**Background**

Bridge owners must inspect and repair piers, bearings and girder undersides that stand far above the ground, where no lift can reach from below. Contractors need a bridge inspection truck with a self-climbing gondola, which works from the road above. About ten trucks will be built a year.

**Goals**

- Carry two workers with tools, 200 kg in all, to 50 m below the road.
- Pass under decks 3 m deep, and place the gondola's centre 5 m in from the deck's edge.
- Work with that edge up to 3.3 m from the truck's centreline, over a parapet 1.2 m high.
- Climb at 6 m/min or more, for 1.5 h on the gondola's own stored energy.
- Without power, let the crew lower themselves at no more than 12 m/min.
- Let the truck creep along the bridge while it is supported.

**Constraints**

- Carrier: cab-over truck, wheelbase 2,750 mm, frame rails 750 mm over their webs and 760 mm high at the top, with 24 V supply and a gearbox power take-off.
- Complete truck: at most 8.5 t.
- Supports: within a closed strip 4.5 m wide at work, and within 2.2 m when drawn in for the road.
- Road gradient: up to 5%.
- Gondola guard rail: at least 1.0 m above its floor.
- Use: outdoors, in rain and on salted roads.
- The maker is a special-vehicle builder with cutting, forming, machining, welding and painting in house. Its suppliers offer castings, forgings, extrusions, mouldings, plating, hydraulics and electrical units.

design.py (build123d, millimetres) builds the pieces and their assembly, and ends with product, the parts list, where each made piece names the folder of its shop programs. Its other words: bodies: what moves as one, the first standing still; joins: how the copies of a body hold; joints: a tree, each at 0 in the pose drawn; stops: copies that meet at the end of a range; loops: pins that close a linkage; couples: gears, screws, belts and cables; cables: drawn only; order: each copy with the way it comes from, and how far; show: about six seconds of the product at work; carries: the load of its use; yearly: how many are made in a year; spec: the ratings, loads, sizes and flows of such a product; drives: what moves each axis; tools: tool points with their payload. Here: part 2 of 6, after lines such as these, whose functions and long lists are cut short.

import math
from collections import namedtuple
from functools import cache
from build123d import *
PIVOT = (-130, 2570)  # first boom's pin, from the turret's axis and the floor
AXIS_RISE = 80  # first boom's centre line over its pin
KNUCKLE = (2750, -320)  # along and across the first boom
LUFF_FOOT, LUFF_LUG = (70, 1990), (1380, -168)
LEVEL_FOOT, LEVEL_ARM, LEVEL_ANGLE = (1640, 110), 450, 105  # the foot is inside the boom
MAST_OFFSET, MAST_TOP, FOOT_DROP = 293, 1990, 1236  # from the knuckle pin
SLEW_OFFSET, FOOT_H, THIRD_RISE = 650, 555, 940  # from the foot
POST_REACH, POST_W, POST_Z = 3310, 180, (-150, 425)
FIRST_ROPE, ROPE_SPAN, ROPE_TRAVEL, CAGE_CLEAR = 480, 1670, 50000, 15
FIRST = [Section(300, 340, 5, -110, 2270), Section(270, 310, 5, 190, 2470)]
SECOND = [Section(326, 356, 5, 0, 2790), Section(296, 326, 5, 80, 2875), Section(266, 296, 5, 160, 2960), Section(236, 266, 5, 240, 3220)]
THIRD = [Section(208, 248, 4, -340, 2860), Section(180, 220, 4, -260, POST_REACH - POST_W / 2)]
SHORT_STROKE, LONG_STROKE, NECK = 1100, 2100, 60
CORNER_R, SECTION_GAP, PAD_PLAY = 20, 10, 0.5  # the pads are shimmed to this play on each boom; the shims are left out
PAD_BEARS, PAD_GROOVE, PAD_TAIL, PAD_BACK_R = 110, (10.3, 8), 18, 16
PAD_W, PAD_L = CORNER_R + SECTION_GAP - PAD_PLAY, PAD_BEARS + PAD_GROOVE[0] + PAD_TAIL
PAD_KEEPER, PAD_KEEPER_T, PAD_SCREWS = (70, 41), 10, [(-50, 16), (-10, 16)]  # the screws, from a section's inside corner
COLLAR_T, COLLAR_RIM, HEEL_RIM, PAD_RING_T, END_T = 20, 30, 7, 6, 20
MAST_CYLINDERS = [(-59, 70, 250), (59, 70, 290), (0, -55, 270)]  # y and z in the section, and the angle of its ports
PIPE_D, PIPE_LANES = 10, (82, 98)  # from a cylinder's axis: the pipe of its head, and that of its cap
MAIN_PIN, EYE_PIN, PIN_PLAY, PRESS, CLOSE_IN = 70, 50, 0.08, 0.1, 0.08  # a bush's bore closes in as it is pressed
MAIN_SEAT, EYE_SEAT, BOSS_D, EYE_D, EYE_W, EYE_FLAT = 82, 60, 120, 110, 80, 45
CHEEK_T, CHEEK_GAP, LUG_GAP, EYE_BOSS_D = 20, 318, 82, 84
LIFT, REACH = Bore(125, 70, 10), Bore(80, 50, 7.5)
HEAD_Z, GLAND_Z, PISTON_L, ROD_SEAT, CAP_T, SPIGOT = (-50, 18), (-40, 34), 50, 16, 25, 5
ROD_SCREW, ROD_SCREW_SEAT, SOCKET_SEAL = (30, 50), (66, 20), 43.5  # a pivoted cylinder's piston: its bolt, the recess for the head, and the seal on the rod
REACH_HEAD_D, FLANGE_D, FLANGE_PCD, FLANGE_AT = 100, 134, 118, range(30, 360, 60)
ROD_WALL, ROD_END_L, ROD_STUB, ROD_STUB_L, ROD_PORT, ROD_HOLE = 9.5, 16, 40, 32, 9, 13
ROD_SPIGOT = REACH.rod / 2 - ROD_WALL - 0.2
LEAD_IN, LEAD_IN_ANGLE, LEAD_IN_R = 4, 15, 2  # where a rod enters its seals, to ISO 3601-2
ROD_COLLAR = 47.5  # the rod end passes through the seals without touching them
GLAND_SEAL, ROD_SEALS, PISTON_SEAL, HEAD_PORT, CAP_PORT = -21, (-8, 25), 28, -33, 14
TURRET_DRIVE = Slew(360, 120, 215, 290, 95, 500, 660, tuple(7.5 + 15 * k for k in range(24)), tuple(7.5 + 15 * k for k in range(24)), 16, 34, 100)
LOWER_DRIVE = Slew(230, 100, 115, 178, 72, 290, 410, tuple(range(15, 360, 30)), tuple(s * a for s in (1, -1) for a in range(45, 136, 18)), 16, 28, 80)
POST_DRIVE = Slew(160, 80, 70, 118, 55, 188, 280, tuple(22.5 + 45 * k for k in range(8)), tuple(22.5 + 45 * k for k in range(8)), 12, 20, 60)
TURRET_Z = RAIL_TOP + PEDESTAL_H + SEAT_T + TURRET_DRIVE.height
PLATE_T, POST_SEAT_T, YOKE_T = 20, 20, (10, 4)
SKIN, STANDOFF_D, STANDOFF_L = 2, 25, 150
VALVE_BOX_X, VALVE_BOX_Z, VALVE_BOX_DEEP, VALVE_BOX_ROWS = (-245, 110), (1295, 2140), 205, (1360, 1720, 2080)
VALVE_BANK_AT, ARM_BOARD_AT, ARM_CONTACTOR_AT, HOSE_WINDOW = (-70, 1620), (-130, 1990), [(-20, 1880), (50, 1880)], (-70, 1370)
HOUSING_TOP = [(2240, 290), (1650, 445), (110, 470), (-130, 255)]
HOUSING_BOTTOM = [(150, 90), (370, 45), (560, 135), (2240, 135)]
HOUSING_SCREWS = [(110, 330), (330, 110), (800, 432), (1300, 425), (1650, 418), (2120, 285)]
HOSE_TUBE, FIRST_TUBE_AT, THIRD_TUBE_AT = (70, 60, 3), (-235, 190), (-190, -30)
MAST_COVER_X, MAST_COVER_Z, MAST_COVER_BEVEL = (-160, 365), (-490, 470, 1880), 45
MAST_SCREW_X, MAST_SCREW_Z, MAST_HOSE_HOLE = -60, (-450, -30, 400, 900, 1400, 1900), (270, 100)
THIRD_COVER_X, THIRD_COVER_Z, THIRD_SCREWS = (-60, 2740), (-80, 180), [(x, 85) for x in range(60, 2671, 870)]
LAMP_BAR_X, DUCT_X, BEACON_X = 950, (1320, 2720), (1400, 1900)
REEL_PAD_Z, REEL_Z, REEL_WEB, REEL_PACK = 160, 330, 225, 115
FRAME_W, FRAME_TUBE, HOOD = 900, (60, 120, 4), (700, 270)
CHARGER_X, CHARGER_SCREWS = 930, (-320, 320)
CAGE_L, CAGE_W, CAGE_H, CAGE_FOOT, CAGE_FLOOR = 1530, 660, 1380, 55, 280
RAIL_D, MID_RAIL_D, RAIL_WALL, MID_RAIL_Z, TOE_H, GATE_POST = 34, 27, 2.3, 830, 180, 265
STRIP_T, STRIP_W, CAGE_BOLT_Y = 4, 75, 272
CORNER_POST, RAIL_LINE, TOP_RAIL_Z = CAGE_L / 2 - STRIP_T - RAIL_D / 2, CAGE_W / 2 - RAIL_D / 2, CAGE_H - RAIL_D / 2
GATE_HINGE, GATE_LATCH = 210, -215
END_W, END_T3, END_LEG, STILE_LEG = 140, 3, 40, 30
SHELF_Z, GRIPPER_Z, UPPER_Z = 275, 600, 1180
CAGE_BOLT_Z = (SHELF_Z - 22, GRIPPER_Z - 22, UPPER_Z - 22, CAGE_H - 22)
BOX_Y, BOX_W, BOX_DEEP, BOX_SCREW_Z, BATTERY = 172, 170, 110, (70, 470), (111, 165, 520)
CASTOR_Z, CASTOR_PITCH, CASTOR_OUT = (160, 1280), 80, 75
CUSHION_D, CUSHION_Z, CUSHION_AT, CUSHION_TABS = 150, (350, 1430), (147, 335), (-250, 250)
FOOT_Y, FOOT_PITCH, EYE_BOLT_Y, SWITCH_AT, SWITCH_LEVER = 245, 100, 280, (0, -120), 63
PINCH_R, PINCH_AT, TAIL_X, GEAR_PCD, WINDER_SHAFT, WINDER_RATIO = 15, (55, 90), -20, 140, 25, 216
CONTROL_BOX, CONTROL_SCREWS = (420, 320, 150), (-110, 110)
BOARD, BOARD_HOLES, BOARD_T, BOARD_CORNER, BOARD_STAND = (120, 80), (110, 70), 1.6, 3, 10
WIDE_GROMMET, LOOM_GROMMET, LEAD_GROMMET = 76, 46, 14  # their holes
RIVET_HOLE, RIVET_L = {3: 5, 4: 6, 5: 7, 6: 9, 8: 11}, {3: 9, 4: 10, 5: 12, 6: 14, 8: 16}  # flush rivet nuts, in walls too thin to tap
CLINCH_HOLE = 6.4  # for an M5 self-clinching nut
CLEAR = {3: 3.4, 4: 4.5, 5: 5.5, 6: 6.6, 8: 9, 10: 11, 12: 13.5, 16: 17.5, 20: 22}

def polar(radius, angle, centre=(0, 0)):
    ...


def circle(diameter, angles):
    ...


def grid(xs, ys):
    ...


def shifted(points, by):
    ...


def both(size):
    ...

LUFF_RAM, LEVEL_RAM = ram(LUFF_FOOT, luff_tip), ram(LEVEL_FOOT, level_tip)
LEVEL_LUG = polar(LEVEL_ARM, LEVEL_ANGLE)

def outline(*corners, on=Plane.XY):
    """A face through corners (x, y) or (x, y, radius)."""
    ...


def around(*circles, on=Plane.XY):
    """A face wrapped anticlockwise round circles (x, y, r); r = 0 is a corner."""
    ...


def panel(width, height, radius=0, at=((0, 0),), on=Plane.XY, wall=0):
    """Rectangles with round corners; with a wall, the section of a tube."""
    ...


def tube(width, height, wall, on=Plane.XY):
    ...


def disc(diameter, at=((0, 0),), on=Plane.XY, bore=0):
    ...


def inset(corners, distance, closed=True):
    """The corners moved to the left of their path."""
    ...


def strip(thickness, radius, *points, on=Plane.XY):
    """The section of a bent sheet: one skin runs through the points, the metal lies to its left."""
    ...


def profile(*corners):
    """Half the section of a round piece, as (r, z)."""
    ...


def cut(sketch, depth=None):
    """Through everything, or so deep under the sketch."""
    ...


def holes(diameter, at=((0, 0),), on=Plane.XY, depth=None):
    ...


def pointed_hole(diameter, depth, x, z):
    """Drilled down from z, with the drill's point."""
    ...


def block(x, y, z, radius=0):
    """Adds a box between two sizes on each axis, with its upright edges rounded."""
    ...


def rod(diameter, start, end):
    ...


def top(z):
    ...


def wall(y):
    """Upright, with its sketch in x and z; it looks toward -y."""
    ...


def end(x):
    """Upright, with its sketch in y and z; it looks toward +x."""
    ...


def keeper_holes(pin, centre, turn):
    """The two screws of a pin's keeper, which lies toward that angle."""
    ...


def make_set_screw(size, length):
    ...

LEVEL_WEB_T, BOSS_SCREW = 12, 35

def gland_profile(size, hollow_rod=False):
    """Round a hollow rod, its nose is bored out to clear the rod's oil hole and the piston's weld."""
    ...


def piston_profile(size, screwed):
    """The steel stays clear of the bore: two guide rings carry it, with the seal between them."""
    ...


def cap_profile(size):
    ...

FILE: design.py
@cache
def make_reach_gland():
    with BuildPart() as part:
        revolve(gland_profile(REACH, hollow_rod=True))
        holes(6, [(0, GLAND_Z[0] + 6)], end(REACH.bore / 2), 15)
        holes(8, circle(REACH.bore - 5, (0, 180)), top(GLAND_Z[1]), 8)
    return part.part


@cache
def make_lift_piston():
    with BuildPart() as part:
        revolve(piston_profile(LIFT, screwed=True))
    return part.part


@cache
def make_reach_piston():
    with BuildPart() as part:
        revolve(piston_profile(REACH, screwed=False))
        holes(PIPE_D + 0.2, [(-ROD_PORT, 0)])
    return part.part


@cache
def make_lift_cap():
    with BuildPart() as part:
        revolve(cap_profile(LIFT))
        holes(12, [(0, CAP_PORT)], end(LIFT.bore / 2 + LIFT.wall), 22)
        holes(6, [(LIFT.bore / 2 - 7, 0)], top(CAP_T + SPIGOT), CAP_T + SPIGOT - CAP_PORT)
    return part.part


@cache
def make_reach_cap():
    with BuildPart() as part:
        revolve(cap_profile(REACH))
        holes(12, [(0, CAP_PORT)], end(REACH.bore / 2 + REACH.wall), 16)
        holes(8, [(0, CAP_PORT)], end(REACH.bore / 2 + REACH.wall), REACH.bore / 2 + REACH.wall)
        pointed_hole(20, CAP_T + SPIGOT - CAP_PORT, 0, CAP_T + SPIGOT)
    return part.part


def barrel_length(stroke):
    return stroke + SPIGOT + PISTON_L + HEAD_Z[0] - GLAND_Z[0]


def barrel(size, stroke):
    """Honed tube."""
    with BuildPart() as part:
        extrude(disc(size.bore + 2 * size.wall, bore=size.bore), barrel_length(stroke))
    return part.part


def rod_tip(size):
    """The radius at which a rod's lead-in starts."""
    return size.rod / 2 - LEAD_IN * math.tan(math.radians(LEAD_IN_ANGLE))


def lift_rod(stand):
    """The gland goes on over the piston's end."""
    r, length = LIFT.rod / 2, stand.closed - 2 * EYE_FLAT - CAP_T - SPIGOT - PISTON_L + ROD_SEAT
    with BuildPart() as part:
        revolve(profile((0, 0), (rod_tip(LIFT), 0), (r, LEAD_IN, LEAD_IN_R), (r, length), (0, length)))
        holes(ROD_SCREW[0], on=top(ROD_SCREW[1]), depth=ROD_SCREW[1])
    return part.part


def reach_rod_length(stroke):
    return stroke - GLAND_Z[0] + NECK - ROD_END_L


def reach_rod(stroke):
    """Hollow: its bore and the cross hole feed the rod's side of the piston. The gland goes on over its outer end."""
    r, length = REACH.rod / 2, reach_rod_length(stroke)
    with BuildPart() as part:
        revolve(profile((r - ROD_WALL, 0), (r, 0), (r, length - LEAD_IN, LEAD_IN_R), (rod_tip(REACH), length), (r - ROD_WALL, length)))
        holes(6, [(0, ROD_HOLE)], end(REACH.rod / 2), 15)
    return part.part


def feed_pipe(stroke):
    """Runs inside the rod, from its end through the piston."""
    with BuildPart() as part:
        extrude(disc(PIPE_D, bore=PIPE_D - 3), reach_rod_length(stroke) + PISTON_L + 2)
    return part.part


@cache
def make_luff_barrel():
    return barrel(LIFT, LUFF_RAM.stroke)


@cache
def make_level_barrel():
    return barrel(LIFT, LEVEL_RAM.stroke)


@cache
def make_short_barrel():
    return barrel(REACH, SHORT_STROKE)


@cache
def make_long_barrel():
    return barrel(REACH, LONG_STROKE)


@cache
def make_luff_rod():
    return lift_rod(LUFF_RAM)


@cache
def make_level_rod():
    return lift_rod(LEVEL_RAM)


@cache
def make_short_rod():
    return reach_rod(SHORT_STROKE)


@cache
def make_long_rod():
    return reach_rod(LONG_STROKE)


@cache
def make_short_feed_pipe():
    return feed_pipe(SHORT_STROKE)


@cache
def make_long_feed_pipe():
    return feed_pipe(LONG_STROKE)


@cache
def make_rod_end():
    """z from its shoulder, with the stub downward; one port opens into the feed pipe, the other into the rod."""
    r, stub, spigot, ports = ROD_COLLAR / 2, ROD_STUB / 2, ROD_SPIGOT, [(x, 0) for x in both(ROD_PORT)]
    with BuildPart() as part:
        revolve(profile((0, -ROD_STUB_L), (stub - 1.5, -ROD_STUB_L), (stub, 1.5 - ROD_STUB_L), (stub, 0), (r, 0), (r, ROD_END_L), (spigot, ROD_END_L),
                        (spigot, ROD_END_L + SPIGOT - 0.5), (spigot - 0.5, ROD_END_L + SPIGOT), (0, ROD_END_L + SPIGOT)))
        holes(8.5, ports)
        holes(10, ports, top(15 - ROD_STUB_L), 15)
        pointed_hole(PIPE_D + 0.2, SPIGOT + 4, -ROD_PORT, ROD_END_L + SPIGOT)
    return part.part


@cache
def make_rod_nut():
    with BuildPart() as part:
        extrude(disc(58, bore=ROD_STUB), 9)
        cut(panel(5, 6, 0, [(x, 0) for x in both(29)]) + panel(6, 5, 0, [(0, y) for y in both(29)]))
    return part.part


@cache
def make_port_plug():
    return make_set_screw(12, 8)


@cache
def make_holding_valve():
    """Screws into its port."""
    with BuildPart() as part:
        extrude(disc(12), -12)
        block(both(22), (-14, 60), (0, 38), 4)
        rod(20, (0, 55, 19), (0, 82, 19))
    return part.part


# ================================================================ turret (x toward the boom, z from the floor)

PIVOT_KEEPER, FOOT_KEEPER = (MAIN_PIN, PIVOT, -90), (EYE_PIN, LUFF_FOOT, 0)
VALVE_BOX_SCREWS = grid((VALVE_BOX_X[0] - 22, VALVE_BOX_X[1] + 22), VALVE_BOX_ROWS[:2]) + [(VALVE_BOX_X[0] - 22, VALVE_BOX_ROWS[2]), (VALVE_BOX_X[1] + 22, VALVE_BOX_ROWS[2] + 20)]
VALVE_BANK_SCREWS = grid(both(95), both(170))
BOARD_SCREWS = grid(both(BOARD_HOLES[0] / 2), both(BOARD_HOLES[1] / 2))
PIVOT_SENSOR = (PIVOT[0], PIVOT[1] - 150)


@cache
def make_turret_base():
    with BuildPart() as part:
        extrude(panel(790, 750, 190, [(10, 0)]), PLATE_T)
        holes(260)
        holes(CLEAR[16], circle(TURRET_DRIVE.outer, TURRET_DRIVE.outer_at))
    return part.part


@cache
def make_turret_cheek():
    floor = TURRET_Z + PLATE_T
    with BuildPart() as part:
        extrude(around((-370, floor, 0), (390, floor, 0), (240, 1900, 150), (*PIVOT, 100), (-220, 2150, 150)), CHEEK_T)
        holes(MAIN_PIN, [PIVOT])
        holes(EYE_PIN, [LUFF_FOOT])
        holes(10, keeper_holes(*PIVOT_KEEPER) + keeper_holes(*FOOT_KEEPER) + shifted(VALVE_BANK_SCREWS, VALVE_BANK_AT))
        holes(6, VALVE_BOX_SCREWS)
        holes(3, shifted(BOARD_SCREWS, ARM_BOARD_AT), top(CHEEK_T), 10)
        holes(4, [p for at in ARM_CONTACTOR_AT for p in shifted(SMALL_SCREWS, at)], top(CHEEK_T), 12)
        holes(8, [PIVOT_SENSOR])
        cut(panel(150, 90, 30, [HOSE_WINDOW]))
    return part.part


THRUST, THRUST_BEAM, THRUST_AT = 225, 150, 65  # the beam that takes the luffing cylinder's push: its direction, size and distance from the pin


@cache
def make_turret_beam():
    with BuildPart() as part:
        extrude(tube(THRUST_BEAM, THRUST_BEAM, 9), CHEEK_GAP)
    return part.part


@cache
def make_turret_lug():
    with BuildPart() as part:
        extrude(around((THRUST_AT, 18 - THRUST_BEAM / 2, 0), (THRUST_AT, THRUST_BEAM / 2 - 18, 0), (0, 0, EYE_BOSS_D / 2)), CHEEK_T)
        holes(EYE_PIN + 0.2)
    return part.part


@cache
def make_turret_back():
    with BuildPart() as part:
        extrude(panel(CHEEK_GAP, 880, 0, [(0, 440)]), 10)
        cut(panel(180, 380, 60, [(0, 400)]))
    return part.part


@cache
def make_turret_front():
    with BuildPart() as part:
        extrude(panel(CHEEK_GAP, 480, 0, [(0, 240)]), 10)
    return part.part


BOX_DOOR_Z, BOX_DOOR_SCREWS, BOX_SWITCHES = 1640, [(0, z) for z in both(250)], [(-150, 2050), (-60, 2050), (30, 2050)]


@cache
def make_valve_box():
    (back, front), (low, high) = VALVE_BOX_X, VALVE_BOX_Z
    with BuildPart() as part:
        extrude(strip(SKIN, 4, (back - 40, -SKIN), (back, -SKIN), (back, -VALVE_BOX_DEEP), (front, -VALVE_BOX_DEEP), (front, -SKIN), (front + 40, -SKIN), on=top(low)), high - low)
        holes(CLEAR[6], VALVE_BOX_SCREWS, wall(-10), 20)
        holes(22.5, BOX_SWITCHES, wall(-VALVE_BOX_DEEP), 10)
        door = (back + front) / 2, BOX_DOOR_Z
        cut(panel(240, 440, 20, [door], wall(-VALVE_BOX_DEEP)), 10)
        holes(CLINCH_HOLE, shifted(BOX_DOOR_SCREWS, door), wall(-VALVE_BOX_DEEP), 10)
    return part.part


@cache
def make_valve_box_lid():
    with BuildPart() as part:
        extrude(panel(VALVE_BOX_X[1] - VALVE_BOX_X[0] + 10, VALVE_BOX_DEEP + 4, 6), SKIN)
        cut(panel(130, 90, 25, [(-50, 40)]))
    return part.part


@cache
def make_valve_box_door():
    with BuildPart() as part:
        extrude(panel(290, 550, 15), SKIN)
        holes(CLEAR[5], BOX_DOOR_SCREWS)
    return part.part


@cache
def make_valve_bank():
    """Seven proportional sections with their coils."""
    with BuildPart() as part:
        block(both(115), both(190), (0, 12), 8)
        block(both(65), both(155), (12, 120), 5)
        for y in range(-132, 133, 44):
            rod(38, (-135, y, 75), (135, y, 75))
        holes(CLEAR[10], VALVE_BANK_SCREWS)
    return part.part


@cache
def make_angle_sensor():
    with BuildPart() as part:
        extrude(disc(8), -10)
        extrude(disc(56), 30)
        rod(14, (0, -20, 15), (0, -48, 15))
    return part.part


@cache
def make_wire_sensor():
    with BuildPart() as part:
        extrude(disc(8), -10)
        block(both(35), both(35), (0, 50), 10)
        rod(44, (0, 0, 50), (0, 0, 75))
    return part.part


# ================================================================ telescopes (x from the heel toward the mouth)

def channel(section):
    width, depth, thickness = section[:3]
    return strip(thickness, CORNER_R - thickness, (0, -depth / 2), (width / 2, -depth / 2), (width / 2, depth / 2), (0, depth / 2), on=end(section.heel))


def corners_of(section, x, inward):
    """A frame at each corner of a section at x, so far inside its skin; y and z point outward."""
    return [Pos(x, 0, 0) * Rot(90 * k, 0, 0) * Pos(0, section[k % 2] / 2 - inward, section[1 - k % 2] / 2 - inward) for k in range(4)]


def pad_screws(section):
    """Two at each corner of a collar, as (y, z)."""
    return [tuple((at * Pos(0, *screw)).position)[1:] for at in corners_of(section, 0, section.wall) for screw in PAD_SCREWS]


def collar(section):
    with BuildPart() as part:
        extrude(panel(section.width + 2 * COLLAR_RIM, section.depth + 2 * COLLAR_RIM, 30), COLLAR_T)
        cut(panel(section.width + 0.2, section.depth + 0.2, CORNER_R))
        holes(8, pad_screws(section))
    return part.part


def bulkhead(section):
    return panel(section.width - 2 * section.wall - 0.2, section.depth - 2 * section.wall - 0.2, CORNER_R - section.wall)


def heel_outline(section):
    return panel(section.width + 2 * HEEL_RIM, section.depth + 2 * HEEL_RIM, CORNER_R + HEEL_RIM)


def pad_ring(section):
    """The heel pads lie between this and the heel plate."""
    with BuildPart() as part:
        extrude(heel_outline(section), PAD_RING_T)
        cut(panel(section.width + 0.2, section.depth + 0.2, CORNER_R))
    return part.part


CENTRAL = (0, 0, 270)
END_SENSOR, END_VALVE, MAST_SENSOR, MAST_VALVE = (65, 80), (-60, 70), (75, -70), (-75, -60)


def keyhole(diameter, cylinder):
    """Passes a cylinder with its two pipes."""
    reach = PIPE_LANES[1] + 12
    with BuildSketch() as sketch:
        with Locations(Pos(*cylinder[:2]) * Rot(0, 0, cylinder[2])):
            Circle(diameter / 2)
            with Locations((reach / 2, 0)):
                SlotOverall(reach, 24)
    return sketch.sketch


def cylinder_seat(cylinder, piped=False):
    y, z, ports = cylinder
    cut(keyhole(REACH_HEAD_D + 1, cylinder) if piped else disc(REACH_HEAD_D + 1, [(y, z)]))
    holes(8, shifted(circle(FLANGE_PCD, [ports + a for a in FLANGE_AT]), (y, z)))


def rod_seat(cylinder=CENTRAL, sensor=END_SENSOR, valve=END_VALVE):
    holes(ROD_STUB + 0.5, [cylinder[:2]])
    holes(8, [sensor])
    holes(12, [valve])


@cache
def make_corner_pad():
    """Lies in the corner between two sections, where both are stiff; a keeper sits in its groove."""
    with BuildPart() as part:
        extrude(outline((0, 0, PAD_BACK_R), (PAD_W, 0), (PAD_W, PAD_W), (0, PAD_W), on=end(-PAD_BEARS)), PAD_L)
        holes(2 * CORNER_R, [(PAD_W, PAD_W)], end(0))
        cut(panel(PAD_GROOVE[0], 2 * PAD_GROOVE[1], 0, [(PAD_GROOVE[0] / 2, 0)], wall(0)))
    return part.part


@cache
def make_pad_keeper():
    """From a section's inside corner."""
    with BuildPart() as part:
        extrude(panel(*PAD_KEEPER, 4, [(5 - PAD_KEEPER[0] / 2, PAD_KEEPER[1] / 2 - PAD_GROOVE[1] + 0.3)]), PAD_KEEPER_T)
        holes(CLEAR[8], PAD_SCREWS)
    return part.part


@cache
def make_standoff():
    with BuildPart() as part:
        extrude(disc(STANDOFF_D), STANDOFF_L)
        holes(6, on=top(STANDOFF_L), depth=18)
    return part.part


# ---------------------------------------------------------------- first boom

@cache
def make_first_boom_right():
    with BuildPart() as part:
        extrude(channel(FIRST[0]), FIRST[0].mouth - FIRST[0].heel)
        holes(BOSS_D + 0.2, [(0, -AXIS_RISE)], wall(0))
    return part.part


@cache
def make_first_boom_left():
    with BuildPart() as part:
        add(make_first_boom_right())
        mirror(about=Plane.XZ, mode=Mode.REPLACE)
    return part.part


@cache
def make_first_slide_right():
    section = FIRST[1]
    with BuildPart() as part:
        extrude(channel(section), section.mouth - section.heel)
        holes(EYE_PIN + 0.4, [(LEVEL_FOOT[0], LEVEL_FOOT[1] - AXIS_RISE)], wall(0))
        holes(20, [(LEVEL_FOOT[0], LUG_GAP / 2 + BOSS_SCREW)], top(section.depth / 2), 10)  # reaches the pin's set screw
    return part.part


@cache
def make_first_slide_left():
    with BuildPart() as part:
        add(make_first_slide_right())
        mirror(about=Plane.XZ, mode=Mode.REPLACE)
    return part.part


@cache
def make_first_collar():
    return collar(FIRST[0])


@cache
def make_first_bulkhead():
    with BuildPart() as part:
        extrude(bulkhead(FIRST[0]), END_T)
        rod_seat()
    return part.part


@cache
def make_first_heel_plate():
    with BuildPart() as part:
        extrude(heel_outline(FIRST[1]), END_T)
        cylinder_seat(CENTRAL)
    return part.part


@cache
def make_first_pad_ring():
    return pad_ring(FIRST[1])


@cache
def make_pivot_doubler():
    with BuildPart() as part:
        extrude(outline((-100, -70, 15), (330, -70, 15), (330, 35, 15), (135, 78), (-100, 215, 15)), PIVOT_DOUBLER_T)
        holes(BOSS_D + 0.2)
    return part.part


@cache
def make_level_web():
    """Takes the levelling cylinder's pull into the slide's top and bottom; from the pin"""
    low, high = (AXIS_RISE - LEVEL_FOOT[1] + z for z in both(FIRST[1].depth / 2 - FIRST[1].wall - 0.1))
    with BuildPart() as part:
        extrude(around((-200, low, 0), (-20, low, 0), (0, 0, EYE_BOSS_D / 2), (-20, high, 0), (-200, high, 0)), LEVEL_WEB_T)
        holes(EYE_PIN + 0.2)
    return part.part


LUFF_KEEPER, KNUCKLE_KEEPER, LEVEL_KEEPER = (EYE_PIN, LUFF_LUG, 0), (MAIN_PIN, KNUCKLE, 135), (EYE_PIN, LEVEL_LUG, -30)
KNUCKLE_SENSOR = polar(140, 135, KNUCKLE)
PIVOT_DOUBLER_T = (CHEEK_GAP - FIRST[0].width) / 2 - 1
LUG_PAD_Z, HEAD_TUBE_AT, HEAD_TUBE_D = AXIS_RISE - FIRST[0].depth / 2 - PLATE_T, (2470, -175), 190


@cache
def make_luff_pad():
    with BuildPart() as part:
        extrude(panel(620, FIRST[0].width - 2 * CORNER_R, 50), PLATE_T)
    return part.part


@cache
def make_luff_lug():
    with BuildPart() as part:
        extrude(around((LUFF_LUG[0] - 85, LUG_PAD_Z, 0), (*LUFF_LUG, 65), (LUFF_LUG[0] + 340, LUG_PAD_Z - 20, 0), (LUFF_LUG[0] + 340, LUG_PAD_Z, 0)), CHEEK_T)
        holes(EYE_PIN, [LUFF_LUG])
        holes(10, keeper_holes(*LUFF_KEEPER))
    return part.part


@cache
def make_head_plate():
    with BuildPart() as part:
        extrude(around((2340, -60, 20), (*HEAD_TUBE_AT, HEAD_TUBE_D / 2 + 12), (*KNUCKLE, 88), (2470, 155, 60), (2340, 195, 20)), CHEEK_T)
        holes(MAIN_PIN, [KNUCKLE])
        holes(10, keeper_holes(*KNUCKLE_KEEPER))
        holes(8, [KNUCKLE_SENSOR])
    return part.part


@cache
def make_head_tube():
    """Makes the head plates twist as one"""
    with BuildPart() as part:
        extrude(disc(HEAD_TUBE_D, bore=HEAD_TUBE_D - 24), FIRST[1].width)
    return part.part


HOUSING = [*HOUSING_TOP, *HOUSING_BOTTOM]


@cache
def make_housing_back():
    with BuildPart() as part:
        extrude(outline(*[(*p, 12) for p in HOUSING]), SKIN)
    return part.part


@cache
def make_housing_lid():
    with BuildPart() as part:
        extrude(outline(*[(*p, 12) for p in HOUSING]), SKIN)
        holes(CLEAR[6], HOUSING_SCREWS)
    return part.part


@cache
def make_housing_roof():
    with BuildPart() as part:
        extrude(strip(SKIN, 10, *inset(HOUSING, 4)[:4]), STANDOFF_L)
    return part.part


@cache
def make_housing_floor():
    with BuildPart() as part:
        extrude(strip(SKIN, 10, *inset(HOUSING, 4)[4:]), STANDOFF_L)
    return part.part


FIRST_TUBE_X, THIRD_TUBE_X = (1020, 2470), (600, POST_REACH - 130)


@cache
def make_first_hose_tube():
    with BuildPart() as part:
        extrude(tube(*HOSE_TUBE, end(0)), FIRST_TUBE_X[1] - FIRST_TUBE_X[0])
    return part.part


@cache
def make_first_tube_stay():
    with BuildPart() as part:
        extrude(tube(90, 40, 3), -FIRST_TUBE_AT[0] - HOSE_TUBE[0] / 2 - FIRST[1].width / 2 - CHEEK_T)
    return part.part


# ---------------------------------------------------------------- second boom, the upright

@cache
def make_mast_channel_right():
    with BuildPart() as part:
        extrude(channel(SECOND[0]), SECOND[0].mouth)
        holes(4, [(MAST_TOP - z, MAST_SCREW_X) for z in MAST_SCREW_Z], wall(0))
    return part.part


@cache
def make_mast_channel_left():
    with BuildPart() as part:
        add(make_mast_channel_right())
        mirror(about=Plane.XZ, mode=Mode.REPLACE)
    return part.part


@cache
def make_upper_stage_channel():
    with BuildPart() as part:
        extrude(channel(SECOND[1]), SECOND[1].mouth - SECOND[1].heel)
    return part.part


@cache
def make_middle_stage_channel():
    with BuildPart() as part:
        extrude(channel(SECOND[2]), SECOND[2].mouth - SECOND[2].heel)
    return part.part


@cache
def make_lower_stage_channel():
    with BuildPart() as part:
        extrude(channel(SECOND[3]), SECOND[3].mouth - SECOND[3].heel)
    return part.part


@cache
def make_mast_collar():
    return collar(SECOND[0])


@cache
def make_upper_stage_collar():
    return collar(SECOND[1])


@cache
def make_middle_stage_collar():
    return collar(SECOND[2])


@cache
def make_mast_top():
    with BuildPart() as part:
        extrude(panel(SECOND[0].width - 2, SECOND[0].depth - 2, CORNER_R - 1), END_T)
        rod_seat(MAST_CYLINDERS[0], MAST_SENSOR, MAST_VALVE)
    return part.part


def mast_heel_plate(stage):
    """Carries this stage's cylinder and the rod of the next; the barrels of the stages above pass through it."""
    own, below = MAST_CYLINDERS[stage - 1], MAST_CYLINDERS[stage:stage + 1]
    with BuildPart() as part:
        extrude(heel_outline(SECOND[stage]), END_T)
        cylinder_seat(own, piped=bool(below))
        for cylinder in MAST_CYLINDERS[:stage - 1]:
            cut(keyhole(REACH_HEAD_D + 4, cylinder))
        for cylinder in below:
            holes(ROD_STUB + 0.5, [cylinder[:2]])
            holes(20, [MAST_SENSOR])
    return part.part


@cache
def make_upper_heel_plate():
    return mast_heel_plate(1)


@cache
def make_middle_heel_plate():
    return mast_heel_plate(2)


@cache
def make_lower_heel_plate():
    return mast_heel_plate(3)


@cache
def make_upper_pad_ring():
    return pad_ring(SECOND[1])


@cache
def make_middle_pad_ring():
    return pad_ring(SECOND[2])


@cache
def make_lower_pad_ring():
    return pad_ring(SECOND[3])


MAST_BACK, DOUBLER_T = MAST_OFFSET - SECOND[0].depth / 2, 20


@cache
def make_mast_doubler():
    with BuildPart() as part:
        extrude(panel(SECOND[0].width - 40, 1100, 50, [(0, 230)]), DOUBLER_T)
    return part.part


@cache
def make_levelling_arm():
    """From the knuckle pin."""
    back = MAST_BACK - DOUBLER_T
    with BuildPart() as part:
        extrude(around((back, -270, 0), (back, 730, 0), (back - 30, 730, 0), (*LEVEL_LUG, 65), (0, 0, 85), (back - 30, -270, 0)), CHEEK_T)
        holes(BOSS_D + 0.2)
        holes(EYE_PIN, [LEVEL_LUG])
        holes(10, keeper_holes(*LEVEL_KEEPER))
    return part.part


def mast_cover_section(z):
    (back, front), half, bevel = MAST_COVER_X, SECOND[0].width / 2 + SKIN, MAST_COVER_BEVEL
    return strip(SKIN, 6, (back, -half), (front - bevel, -half), (front, bevel - half), (front, half - bevel), (front - bevel, half), (back, half), on=top(z))


HOOD_SLOPE = (MAST_COVER_X[1] - MAST_COVER_BEVEL - 10, MAST_COVER_Z[2]), (200, MAST_TOP + 10)


@cache
def make_lower_mast_cover():
    low, high = MAST_COVER_Z[:2]
    with BuildPart() as part:
        extrude(mast_cover_section(low), high - low - 3)
        holes(CLEAR[4], [(MAST_SCREW_X, z) for z in MAST_SCREW_Z[:3]], wall(0))
        holes(WIDE_GROMMET, [MAST_HOSE_HOLE], wall(0), SECOND[0].width)
    return part.part


@cache
def make_upper_mast_cover():
    (front, low), (back, high) = HOOD_SLOPE
    with BuildPart() as part:
        extrude(mast_cover_section(MAST_COVER_Z[1]), high - MAST_COVER_Z[1])
        cut(outline((back, high), (front, low), (front + 100, low), (front + 100, high), on=wall(0)))
        holes(CLEAR[4], [(MAST_SCREW_X, z) for z in MAST_SCREW_Z[3:]], wall(0))
    return part.part


@cache
def make_mast_cover_cap():
    (front, low), (back, high) = HOOD_SLOPE
    nose, half, bevel = MAST_COVER_X[1] - SKIN, SECOND[0].width / 2, MAST_COVER_BEVEL
    with BuildPart() as part:
        extrude(strip(SKIN, 4, (nose, low), (front, low), (back, high), (SECOND[0].depth / 2 + 2, high), on=wall(0)), half, both=True)
        for s in (1, -1):
            cut(outline((nose - bevel - 3, s * half), (nose, s * (half - bevel - 3)), (nose, s * half)))
    return part.part


# ---------------------------------------------------------------- foot (its sketch in y and z, z from its underside)

FOOT_T, FOOT_SKIN, FOOT_WEB, FOOT_THROAT, FOOT_LOW, LOWER_SEAT = 12, 6, 8, 205, 215, 500
FOOT_EDGE = [(-160, FOOT_LOW), (-160, 0), (290, 0), (490, 300), (860, 505)]
FOOT_FRONT_LAMPS, FOOT_UNDER_LAMPS, FOOT_LAMP_Z, FOOT_HOSE_HOLE = (-65, 195), (-50, 190), 42, (350, 400)


@cache
def make_foot_plate():
    with BuildPart() as part:
        extrude(outline(FOOT_EDGE[0], *[(*p, 18) for p in FOOT_EDGE[1:4]], FOOT_EDGE[4], (860, FOOT_H), (FOOT_THROAT, FOOT_H), (FOOT_THROAT, FOOT_LOW, 40)), FOOT_T)
        holes(6, [(y, FOOT_LAMP_Z) for y in FOOT_FRONT_LAMPS])
        holes(60, [FOOT_HOSE_HOLE])
    return part.part


@cache
def make_foot_skin():
    with BuildPart() as part:
        extrude(strip(FOOT_SKIN, 12, *FOOT_EDGE, on=end(0)), SECOND[3].depth / 2, both=True)
        holes(6, [(0, y) for y in FOOT_UNDER_LAMPS], top(10), 20)
        holes(6, [(0, FOOT_LAMP_Z + 8)], wall(-170), 20)
    return part.part


@cache
def make_foot_deck():
    """The top flange of the foot's neck; it runs on inside to the skin"""
    (y0, z0), (y1, z1) = inset(FOOT_EDGE, FOOT_SKIN, closed=False)[2:4]
    near, far = SECOND[3].width / 2, y0 + (y1 - y0) * (FOOT_LOW - FOOT_WEB - z0) / (z1 - z0) - 0.1
    with BuildPart() as part:
        extrude(panel(SECOND[3].depth, far - near, 0, [(0, (far + near) / 2)]), FOOT_WEB)
        holes(30, [(0, 330)])
    return part.part


@cache
def make_foot_diaphragm():
    """Carries the deck's force on through the lower stage"""
    with BuildPart() as part:
        extrude(bulkhead(SECOND[3]), FOOT_WEB)
    return part.part


@cache
def make_foot_web():
    with BuildPart() as part:
        extrude(strip(FOOT_WEB, 12, (SLEW_OFFSET - LOWER_SEAT / 2 + 60, FOOT_H), (FOOT_THROAT + 5, FOOT_H), (FOOT_THROAT + 5, FOOT_LOW), on=end(0)), SECOND[3].depth / 2, both=True)
    return part.part


@cache
def make_lower_seat():
    with BuildPart() as part:
        extrude(panel(LOWER_SEAT, LOWER_SEAT, 170), PLATE_T)
        holes(200)
        holes(LOWER_DRIVE.screw, circle(LOWER_DRIVE.inner, LOWER_DRIVE.inner_at))
    return part.part


REEL_PAD_L = REEL_WEB - SECOND[3].depth / 2 - FOOT_T
REEL_PAD_Y, REEL_SCREWS = both(90), grid(both(118), both(118))


@cache
def make_reel_post():
    with BuildPart() as part:
        extrude(disc(40), REEL_PAD_L)
        holes(12, on=top(REEL_PAD_L), depth=30)
    return part.part


@cache
def make_reel_bracket():
    with BuildPart() as part:
        extrude(strip(4, 6, (100, 150), (0, 150), (0, -150), (100, -150), on=top(REEL_PAD_Z - 30)), 700)
        holes(CLEAR[12], [(y, REEL_PAD_Z) for y in REEL_PAD_Y], end(0))
        holes(RIVET_HOLE[8], shifted(REEL_SCREWS, (0, REEL_Z)), end(0))
    return part.part


@cache
def make_hose_reel():
    with BuildPart() as part:
        block(both(135), both(135), (0, 6), 12)
        revolve(profile((0, 6), (50, 6), (50, 22), (138, 22), (138, 28), (REEL_PACK, 28), (REEL_PACK, 108), (138, 108), (138, 114), (80, 120), (45, 120), (45, 145), (0, 145)))
        holes(CLEAR[8], REEL_SCREWS)
    return part.part


@cache
def make_work_lamp():
    with BuildPart() as part:
        extrude(disc(6), -FOOT_SKIN)
        block(both(85), both(30), (0, 28), 10)
    return part.part


# ---------------------------------------------------------------- third boom (from the lower slew's axis)

THIRD_BASE_Z = FOOT_H + PLATE_T + LOWER_DRIVE.height - THIRD_RISE
RISER_LOW = THIRD_BASE_Z + PLATE_T


@cache
def make_third_base():
    with BuildPart() as part:
        extrude(disc(2 * LOWER_DRIVE.radius + 16, bore=150), PLATE_T)
        holes(CLEAR[16], circle(LOWER_DRIVE.outer, LOWER_DRIVE.outer_at))
    return part.part


@cache
def make_riser_side():
    with BuildPart() as part:
        extrude(outline((-195, RISER_LOW), (195, RISER_LOW), (480, -125, 20), (480, -85), (-300, -85), (-300, -125, 20)), FOOT_T)
        cut(panel(110, 60, 25, [(0, RISER_LOW + 55)]))
    return part.part


@cache
def make_riser_web():
    with BuildPart() as part:
        extrude(panel(THIRD[0].width, -THIRD[0].depth / 2 - RISER_LOW), FOOT_T)
    return part.part


@cache
def make_third_boom_channel():
    with BuildPart() as part:
        extrude(channel(THIRD[0]), THIRD[0].mouth - THIRD[0].heel)
    return part.part


@cache
def make_third_slide_channel():
    with BuildPart() as part:
        extrude(channel(THIRD[1]), THIRD[1].mouth - THIRD[1].heel)
    return part.part


@cache
def make_third_collar():
    return collar(THIRD[0])


@cache
def make_third_end_plate():
    with BuildPart() as part:
        extrude(panel(THIRD[0].width - 2, THIRD[0].depth - 2, CORNER_R - 1), END_T)
        rod_seat()
    return part.part


@cache
def make_third_heel_plate():
    with BuildPart() as part:
        extrude(heel_outline(THIRD[1]), END_T)
        cylinder_seat(CENTRAL)
    return part.part


@cache
def make_third_pad_ring():
    return pad_ring(THIRD[1])


THIRD_FACE = -THIRD[0].width / 2 - STANDOFF_L - SKIN


@cache
def make_third_cover():
    (low, high), inner = THIRD_COVER_Z, -THIRD[0].width / 2 - 1
    with BuildPart() as part:
        extrude(strip(SKIN, 4, (inner, high), (THIRD_FACE, high), (THIRD_FACE, low), (inner, low), on=end(THIRD_COVER_X[0])), THIRD_COVER_X[1] - THIRD_COVER_X[0])
        holes(CLEAR[6], THIRD_SCREWS, wall(0))
        cut(panel(100, 70, 25, [(30, inner - 70)], top(low + 10)), 20)
    return part.part


@cache
def make_third_cover_end():
    with BuildPart() as part:
        extrude(panel(STANDOFF_L + 1, THIRD_COVER_Z[1] - THIRD_COVER_Z[0], 6), SKIN)
    return part.part


@cache
def make_third_hose_tube():
    with BuildPart() as part:
        extrude(tube(*HOSE_TUBE, end(0)), THIRD_TUBE_X[1] - THIRD_TUBE_X[0])
    return part.part


@cache
def make_third_tube_stay():
    with BuildPart() as part:
        extrude(tube(90, 40, 3), -THIRD_TUBE_AT[0] - HOSE_TUBE[0] / 2 - THIRD[1].width / 2)
    return part.part


@cache
def make_lamp_duct():
    with BuildPart() as part:
        extrude(tube(80, 40, 4, end(LAMP_BAR_X - 350)), DUCT_X[1] - LAMP_BAR_X + 350)
        holes(RIVET_HOLE[8], [(x, 0) for x in (LAMP_BAR_X, *BEACON_X)], top(-10), 20)
    return part.part


@cache
def make_lamp_bar():
    with BuildPart() as part:
        extrude(disc(8), -15)
        extrude(panel(70, 45, 14, [(0, 22.5)], end(0)), 350, both=True)
    return part.part


@cache
def make_beacon():
    with BuildPart() as part:
        revolve(profile((0, -15), (4, -15), (4, 0), (42, 0), (42, 20), (36, 60, 25), (0, 60)))
    return part.part


# ---------------------------------------------------------------- post and suspension frame

POST_BOX_Z, POST_HOSE_Z, CAGE_MOUNT_L = 170, 130, 170


@cache
def make_support_post():
    with BuildPart() as part:
        extrude(tube(POST_W, POST_W, 6, top(POST_Z[0])), POST_Z[1] - POST_Z[0])
        holes(40, [(0, POST_HOSE_Z)], wall(-POST_W / 2), 10)
        holes(6, [(y, POST_BOX_Z + z) for y, z in grid(both(55), both(60))], end(POST_W / 2), 10)
    return part.part


@cache
def make_post_gusset():
    with BuildPart() as part:
        extrude(outline((0, 0), (0, 165), (-25, 165), (-200, 20), (-200, 0)), 10)
    return part.part


@cache
def make_post_foot():
    with BuildPart() as part:
        extrude(panel(POST_W - 4, POST_W - 4, 10), 6)
        holes(20)
    return part.part


@cache
def make_cage_mount():
    """Fends off the gondola at its top stop."""
    with BuildPart() as part:
        extrude(tube(120, 60, 4), CAGE_MOUNT_L)
    return part.part


@cache
def make_post_seat():
    with BuildPart() as part:
        extrude(disc(2 * POST_DRIVE.radius + 30, bore=120), POST_SEAT_T)
        holes(POST_DRIVE.screw, circle(POST_DRIVE.inner, POST_DRIVE.inner_at))
    return part.part


@cache
def make_tip_valve():
    with BuildPart() as part:
        block(both(72), both(76), (0, 6), 8)
        block(both(44), both(76), (6, 270), 10)
        holes(CLEAR[6], grid(both(55), both(60)))
    return part.part


FRAME_HALF, FRAME_RAIL_Y, HOOD_SCREW = FRAME_W / 2, FRAME_W / 2 - FRAME_TUBE[0] / 2, HOOD[0] / 2 + 25
TURNING_POST_D, SWIVEL_SLEEVE, YOKE_R, HOOD_X = 168, 30, 220, (130, FIRST_ROPE + 50)

def yoke_outline():
    near, far = FIRST_ROPE - FRAME_TUBE[0] / 2, FIRST_ROPE + FRAME_TUBE[0] / 2
    return around((0, 0, YOKE_R), (near, -FRAME_HALF, 0), (far, -FRAME_HALF, 0), (far, FRAME_HALF, 0), (near, FRAME_HALF, 0))


@cache
def make_lower_yoke():
    with BuildPart() as part:
        extrude(yoke_outline(), YOKE_T[0])
        holes(120)
        holes(40, [(FIRST_ROPE, 0)])
        holes(CLEAR[12], circle(POST_DRIVE.outer, POST_DRIVE.outer_at))
        cut(outline((250, -190, 30), (400, -300, 30), (400, 300, 30), (250, 190, 30)))
    return part.part


@cache
def make_upper_yoke():
    with BuildPart() as part:
        extrude(yoke_outline(), YOKE_T[1])
        holes(TURNING_POST_D + 0.2)
        holes(44, [(FIRST_ROPE, 0)])
        holes(26, circle(POST_DRIVE.outer, POST_DRIVE.outer_at))
        holes(RIVET_HOLE[8] + 3, [(FIRST_ROPE, y) for y in both(HOOD_SCREW)])
    return part.part


@cache
def make_yoke_web():
    tip, radius = (FIRST_ROPE - FRAME_TUBE[0] / 2 - 6, FRAME_HALF - 16), YOKE_R - 10
    touch = math.atan2(tip[1], tip[0]) + math.acos(radius / math.hypot(*tip))
    with BuildPart() as part:
        extrude(strip(3, radius - 3, tip, (radius / math.cos(touch), 0), (tip[0], -tip[1])), FRAME_TUBE[1])
    return part.part


@cache
def make_turning_post():
    with BuildPart() as part:
        extrude(disc(TURNING_POST_D, bore=TURNING_POST_D - 10), 340)
        holes(40, [(0, 200)], end(TURNING_POST_D / 2), 20)
    return part.part


@cache
def make_post_cap():
    with BuildPart() as part:
        extrude(disc(TURNING_POST_D - 2), 4)
    return part.part


@cache
def make_frame_cross():
    with BuildPart() as part:
        extrude(tube(*FRAME_TUBE, wall(0)), FRAME_HALF, both=True)
        holes(SWIVEL_SLEEVE + 0.2)
        holes(RIVET_HOLE[8], [(0, y) for y in both(HOOD_SCREW)], top(FRAME_TUBE[1] / 2), 10)
    return part.part


FRAME_RAIL_L, FRAME_LAMP_X = ROPE_SPAN - FRAME_TUBE[0], 950


@cache
def make_frame_rail():
    start = FIRST_ROPE + FRAME_TUBE[0] / 2
    with BuildPart() as part:
        extrude(tube(*FRAME_TUBE, end(start)), FRAME_RAIL_L)
        holes(RIVET_HOLE[8], [(CHARGER_X + x, 0) for x in CHARGER_SCREWS], top(FRAME_TUBE[1] / 2), 10)
        holes(RIVET_HOLE[8], [(FRAME_LAMP_X, 0)], top(10 - FRAME_TUBE[1] / 2), 20)
    return part.part


@cache
def make_anchor_hood():
    length, height = HOOD
    with BuildPart() as part:
        extrude(strip(SKIN, 6, (length / 2 + 50, SKIN), (length / 2, SKIN), (length / 2, height), (-length / 2, height), (-length / 2, SKIN), (-length / 2 - 50, SKIN), on=end(HOOD_X[0])), HOOD_X[1] - HOOD_X[0])
        holes(CLEAR[8], [(FIRST_ROPE, y) for y in both(HOOD_SCREW)])
    return part.part


@cache
def make_hood_side():
    with BuildPart() as part:
        extrude(outline((-HOOD[0] / 2, 30), (HOOD[0] / 2, 30), (HOOD[0] / 2, HOOD[1], 8), (-HOOD[0] / 2, HOOD[1], 8)), SKIN)
    return part.part


@cache
def make_charger():
    with BuildPart() as part:
        block(both(340), both(28), (0, 5), 6)
        block(both(295), both(65), (5, 250), 15)
        holes(CLEAR[8], [(x, 0) for x in CHARGER_SCREWS])
    return part.part


SWIVEL_L, SWIVEL_STUD = 150, 154


@cache
def make_swivel_sleeve():
    """Welded through the frame, so that the swivel's nuts clamp solid steel"""
    with BuildPart() as part:
        extrude(disc(SWIVEL_SLEEVE, bore=18), FRAME_TUBE[1])
    return part.part


@cache
def make_swivel():
    """Its stud goes up through the frame; the disc trips the upper limit switch."""
    with BuildPart() as part:
        revolve(profile((0, SWIVEL_STUD), (8, SWIVEL_STUD), (8, 0), (18, 0), (18, -70), (11, -85), (11, -SWIVEL_L + 8), (45, -SWIVEL_L + 8), (45, -SWIVEL_L), (0, -SWIVEL_L)))
    return part.part


# ================================================================ gondola: cage

FLOOR_L, FLOOR_BEARER_X, END_BEARER_X, UNDER_BAR = CAGE_L - 2 * STRIP_T, CONTROL_BOX[0] / 2 + 22, 640, 30


@cache
def make_cage_floor():
    with BuildPart() as part:
        extrude(strip(SKIN, 3, (CAGE_W / 2, -45), (CAGE_W / 2, 0), (-CAGE_W / 2, 0), (-CAGE_W / 2, -45), on=end(0)), FLOOR_L / 2, both=True)
        holes(12, grid((-560, 0, 560), both(230)))  # drains
    return part.part


@cache
def make_floor_bearer():
    with BuildPart() as part:
        extrude(tube(40, 30, 3, wall(0)), CAGE_W / 2 - 8, both=True)
        holes(RIVET_HOLE[6], [(0, y) for y in CONTROL_SCREWS], top(-5), 20)
    return part.part


@cache
def make_under_bar():
    with BuildPart() as part:
        extrude(tube(UNDER_BAR, UNDER_BAR, 2, end(0)), FLOOR_L / 2, both=True)
    return part.part


@cache
def make_corner_strip():
    with BuildPart() as part:
        extrude(panel(STRIP_W, CAGE_H - CAGE_FOOT, 4, [(0, (CAGE_H + CAGE_FOOT) / 2)]), STRIP_T)
        holes(CLEAR[8], [(CAGE_BOLT_Y - CAGE_W / 2 + STRIP_W / 2, z) for z in CAGE_BOLT_Z])
    return part.part


@cache
def make_toe_board():
    with BuildPart() as part:
        extrude(panel(2 * CORNER_POST, TOE_H, 4, [(0, TOE_H / 2)]), 1.5)
    return part.part


def rail_section(diameter, on=Plane.XY):
    return disc(diameter, on=on, bore=diameter - 2 * RAIL_WALL)


POST_H = TOP_RAIL_Z - CAGE_FLOOR


@cache
def make_rail_post():
    """Mitred toward +x."""
    with BuildPart() as part:
        extrude(rail_section(RAIL_D), POST_H + RAIL_D)
        split(bisect_by=Plane((0, 0, POST_H), z_dir=(1, 0, 1)), keep=Keep.BOTTOM)
    return part.part


@cache
def make_middle_post():
    with BuildPart() as part:
        extrude(rail_section(RAIL_D), POST_H - 9)
        holes(RAIL_D, [(0, POST_H)], end(0))
    return part.part


def top_rail(span):
    with BuildPart() as part:
        extrude(rail_section(RAIL_D, end(0)), span / 2 + RAIL_D, both=True)
        for s in (1, -1):
            split(bisect_by=Plane((s * span / 2, 0, 0), z_dir=(s, 0, -1)), keep=Keep.BOTTOM)
    return part.part


def mid_rail(span):
    with BuildPart() as part:
        extrude(rail_section(MID_RAIL_D, end(0)), span / 2 - 11.5, both=True)
        holes(RAIL_D, [(x, 0) for x in both(span / 2)])
    return part.part


@cache
def make_back_rail():
    return top_rail(2 * CORNER_POST)


@cache
def make_front_rail():
    return top_rail(CORNER_POST - GATE_POST)


@cache
def make_side_mid_rail():
    return mid_rail(CORNER_POST - GATE_POST)


@cache
def make_centre_mid_rail():
    return mid_rail(2 * GATE_POST)


@cache
def make_gate_strut():
    """Joins the gate's two bars."""
    return mid_rail(TOP_RAIL_Z - MID_RAIL_Z)


@cache
def make_gate_bar():
    with BuildPart() as part:
        extrude(rail_section(RAIL_D, end(18)), GATE_LATCH - GATE_HINGE - 36)
        holes(10.3, [(0, 0), (GATE_LATCH - GATE_HINGE, 0)])
    return part.part


CLEVIS_HALF, CLEVIS_W = RAIL_D / 2 + 3.2, 44


def clevis(back):
    with BuildPart() as part:
        extrude(strip(3, 3, (13, CLEVIS_HALF), (-back, CLEVIS_HALF), (-back, -CLEVIS_HALF), (13, -CLEVIS_HALF), on=end(0)), CLEVIS_W / 2, both=True)
        holes(10.3)
    return part.part


@cache
def make_latch_clevis():
    """Its back is the gate's stop."""
    return clevis(RAIL_D / 2 + 3)


@cache
def make_hinge_clevis():
    return clevis(GATE_POST - RAIL_D / 2 - GATE_HINGE)


@cache
def make_gate_tab():
    with BuildPart() as part:
        extrude(panel(100, 26), 3)
    return part.part


@cache
def make_latch_pin():
    with BuildPart() as part:
        revolve(profile((0, -52), (4, -52), (5, -50), (5, 0), (9, 0), (9, 6), (6, 14), (12, 24), (12, 30), (0, 30)))
    return part.part


# ---------------------------------------------------------------- end frames (x outward from the rope)

BAR_L = CAGE_W - 2 * STILE_LEG
STILE_Z = (CAGE_FOOT + END_LEG, CAGE_H - END_LEG)
GRIPPER_SCREWS, SWITCH_SCREWS, SCANNER_Y = grid(both(35), both(62)), [(x, 0) for x in both(30)], 100
COVER_Z, COVER_SCREW_X, LOOM, GRIPPER_PLATE_T = (100, 228), 45, (-20, 222), 5
CUSHION_MID = sum(CUSHION_Z) / 2
BOTTOM_NUTS = [(0, y + dy) for y in both(FOOT_Y) for dy in both(FOOT_PITCH / 2)] + [(0, SCANNER_Y)]
CASTOR_NUTS = [(0, z + dz) for z in CASTOR_Z for dz in both(CASTOR_PITCH / 2)]
STILE_NUT_Z = [CUSHION_MID + z for z in CUSHION_TABS] + [COVER_Z[0] + 20, COVER_Z[1] - 20]


def bar_section():
    """Web up at z = 0, legs down."""
    return strip(END_T3, 3, (END_W / 2, -END_LEG), (END_W / 2, 0), (-END_W / 2, 0), (-END_W / 2, -END_LEG), on=wall(0))


def cage_bolt_holes():
    holes(CLEAR[8], [(y, -22) for y in both(CAGE_BOLT_Y)], end(-END_W / 2 + 10), 20)


@cache
def make_stile():
    """Web at y = 0, legs toward -y."""
    with BuildPart() as part:
        extrude(strip(END_T3, 3, (END_W / 2, -STILE_LEG), (END_W / 2, 0), (-END_W / 2, 0), (-END_W / 2, -STILE_LEG), on=top(STILE_Z[0])), STILE_Z[1] - STILE_Z[0])
        holes(RIVET_HOLE[6], CASTOR_NUTS, wall(0))
        holes(RIVET_HOLE[6], grid(both(COVER_SCREW_X), STILE_NUT_Z), wall(0))
    return part.part


@cache
def make_gripper_plate():
    """Doubles the bar under the gripper's nuts"""
    with BuildPart() as part:
        extrude(panel(END_W - 14, 260, 6), GRIPPER_PLATE_T)
        holes(20)
        holes(CLEAR[8], GRIPPER_SCREWS)
    return part.part


@cache
def make_grommet(hole, sheet):
    """Its flange lies on z = 0, and its lip under the sheet."""
    r = hole / 2
    with BuildPart() as part:
        revolve(profile((r - 3, 2), (r + 4, 2), (r + 4, 0), (r, 0), (r, -sheet), (r + 1, -sheet), (r - 1, -sheet - 2), (r - 3, -sheet - 2)))
    return part.part


@cache
def make_top_bar():
    with BuildPart() as part:
        extrude(bar_section(), CAGE_W / 2, both=True)
        cage_bolt_holes()
        holes(22.5)
        holes(60, [(0, y) for y in (-225, 115, 225)])
        holes(CLEAR[8], [(0, y) for y in both(EYE_BOLT_Y)])
        holes(RIVET_HOLE[5], shifted(SWITCH_SCREWS, SWITCH_AT))
        holes(LEAD_GROMMET, [(0, SWITCH_AT[1] - 48)])
    return part.part


@cache
def make_upper_bar():
    with BuildPart() as part:
        extrude(bar_section(), BAR_L / 2, both=True)
        cage_bolt_holes()
        holes(30)
        holes(22.5, [(0, y) for y in both(BOX_Y)])
    return part.part


@cache
def make_gripper_bar():
    with BuildPart() as part:
        extrude(bar_section(), BAR_L / 2, both=True)
        cage_bolt_holes()
        holes(20)
        holes(CLEAR[8], GRIPPER_SCREWS)
        holes(LOOM_GROMMET, [(LOOM[0], y) for y in both(LOOM[1])])
    return part.part


COLOUR_SENSOR_AT = (TAIL_X, 62)


@cache
def make_winder_shelf():
    with BuildPart() as part:
        extrude(bar_section(), BAR_L / 2, both=True)
        cage_bolt_holes()
        holes(20, [(TAIL_X, 0)])
        holes(RIVET_HOLE[6], [COLOUR_SENSOR_AT])
        holes(LOOM_GROMMET, [(LOOM[0], y) for y in both(LOOM[1])])
    return part.part


@cache
def make_bottom_bar():
    """As the others; it is fitted upside down."""
    with BuildPart() as part:
        extrude(bar_section(), CAGE_W / 2, both=True)
        holes(CLEAR[12])
        holes(RIVET_HOLE[6], BOTTOM_NUTS)
    return part.part


BOX_H = UPPER_Z - END_T3 - GRIPPER_Z
PANEL_SWITCHES = [(0, z) for z in (440, 330, 240)]
PANEL_SOCKET = (0, 130)


@cache
def make_battery_box():
    """Open toward the cage."""
    with BuildPart() as part:
        extrude(strip(SKIN, 3, (-BOX_DEEP / 2, -BOX_W / 2), (BOX_DEEP / 2, -BOX_W / 2), (BOX_DEEP / 2, BOX_W / 2), (-BOX_DEEP / 2, BOX_W / 2)), BOX_H)
        holes(CLINCH_HOLE, [(-BOX_DEEP / 2 + 14, z) for z in BOX_SCREW_Z], wall(0))
    return part.part


def box_lid():
    half, face = BOX_W / 2 + 1.5, -BOX_DEEP / 2 - 5
    extrude(strip(1.5, 2, (face + 30, half), (face, half), (face, -half), (face + 30, -half), on=top(2)), BOX_H - END_LEG)
    holes(CLEAR[5], [(-BOX_DEEP / 2 + 14, z) for z in BOX_SCREW_Z], wall(0))


@cache
def make_battery_lid():
    with BuildPart() as part:
        box_lid()
    return part.part


@cache
def make_operation_panel():
    with BuildPart() as part:
        box_lid()
        holes(22.5, [*PANEL_SWITCHES, PANEL_SOCKET], end(0))
    return part.part


@cache
def make_battery():
    with BuildPart() as part:
        back = BOX_DEEP / 2 - SKIN
        block((back - BATTERY[0], back), both(BATTERY[1] / 2), (0, BATTERY[2]), 6)
        cut(panel(12, 12, 0, grid(both(BATTERY[1] / 2), BOX_SCREW_Z), end(0)))  # grooves that pass the lid's nuts
        cut(panel(54, 8, 0, [(y, 0) for y in both(LOOM[1] - BOX_Y)], end(0)))  # ways for its plug
        cut(panel(90, 26, 10, [(0, BATTERY[2] - 50)], end(back - BATTERY[0] + 25)), 25)  # grip
    return part.part


@cache
def make_battery_stop():
    """Keeps the battery down."""
    with BuildPart() as part:
        extrude(panel(BOX_DEEP - 40, BOX_W - 2 * SKIN), SKIN)
    return part.part


def panel_body():
    """The threaded neck and contact block of a 22 mm panel unit, under the panel's face."""
    extrude(disc(22), -45)
    extrude(disc(30), 8)


@cache
def make_rotary_switch():
    with BuildPart() as part:
        panel_body()
        block(both(4), both(15), (8, 26), 3)
    return part.part


@cache
def make_joystick():
    with BuildPart() as part:
        panel_body()
        revolve(profile((0, 8), (13, 8), (5, 22), (5, 34), (10, 40), (10, 52, 6), (0, 52)))
    return part.part


@cache
def make_stop_button():
    with BuildPart() as part:
        panel_body()
        revolve(profile((0, 8), (9, 8), (9, 20), (20, 20), (20, 34, 9), (0, 34)))
    return part.part
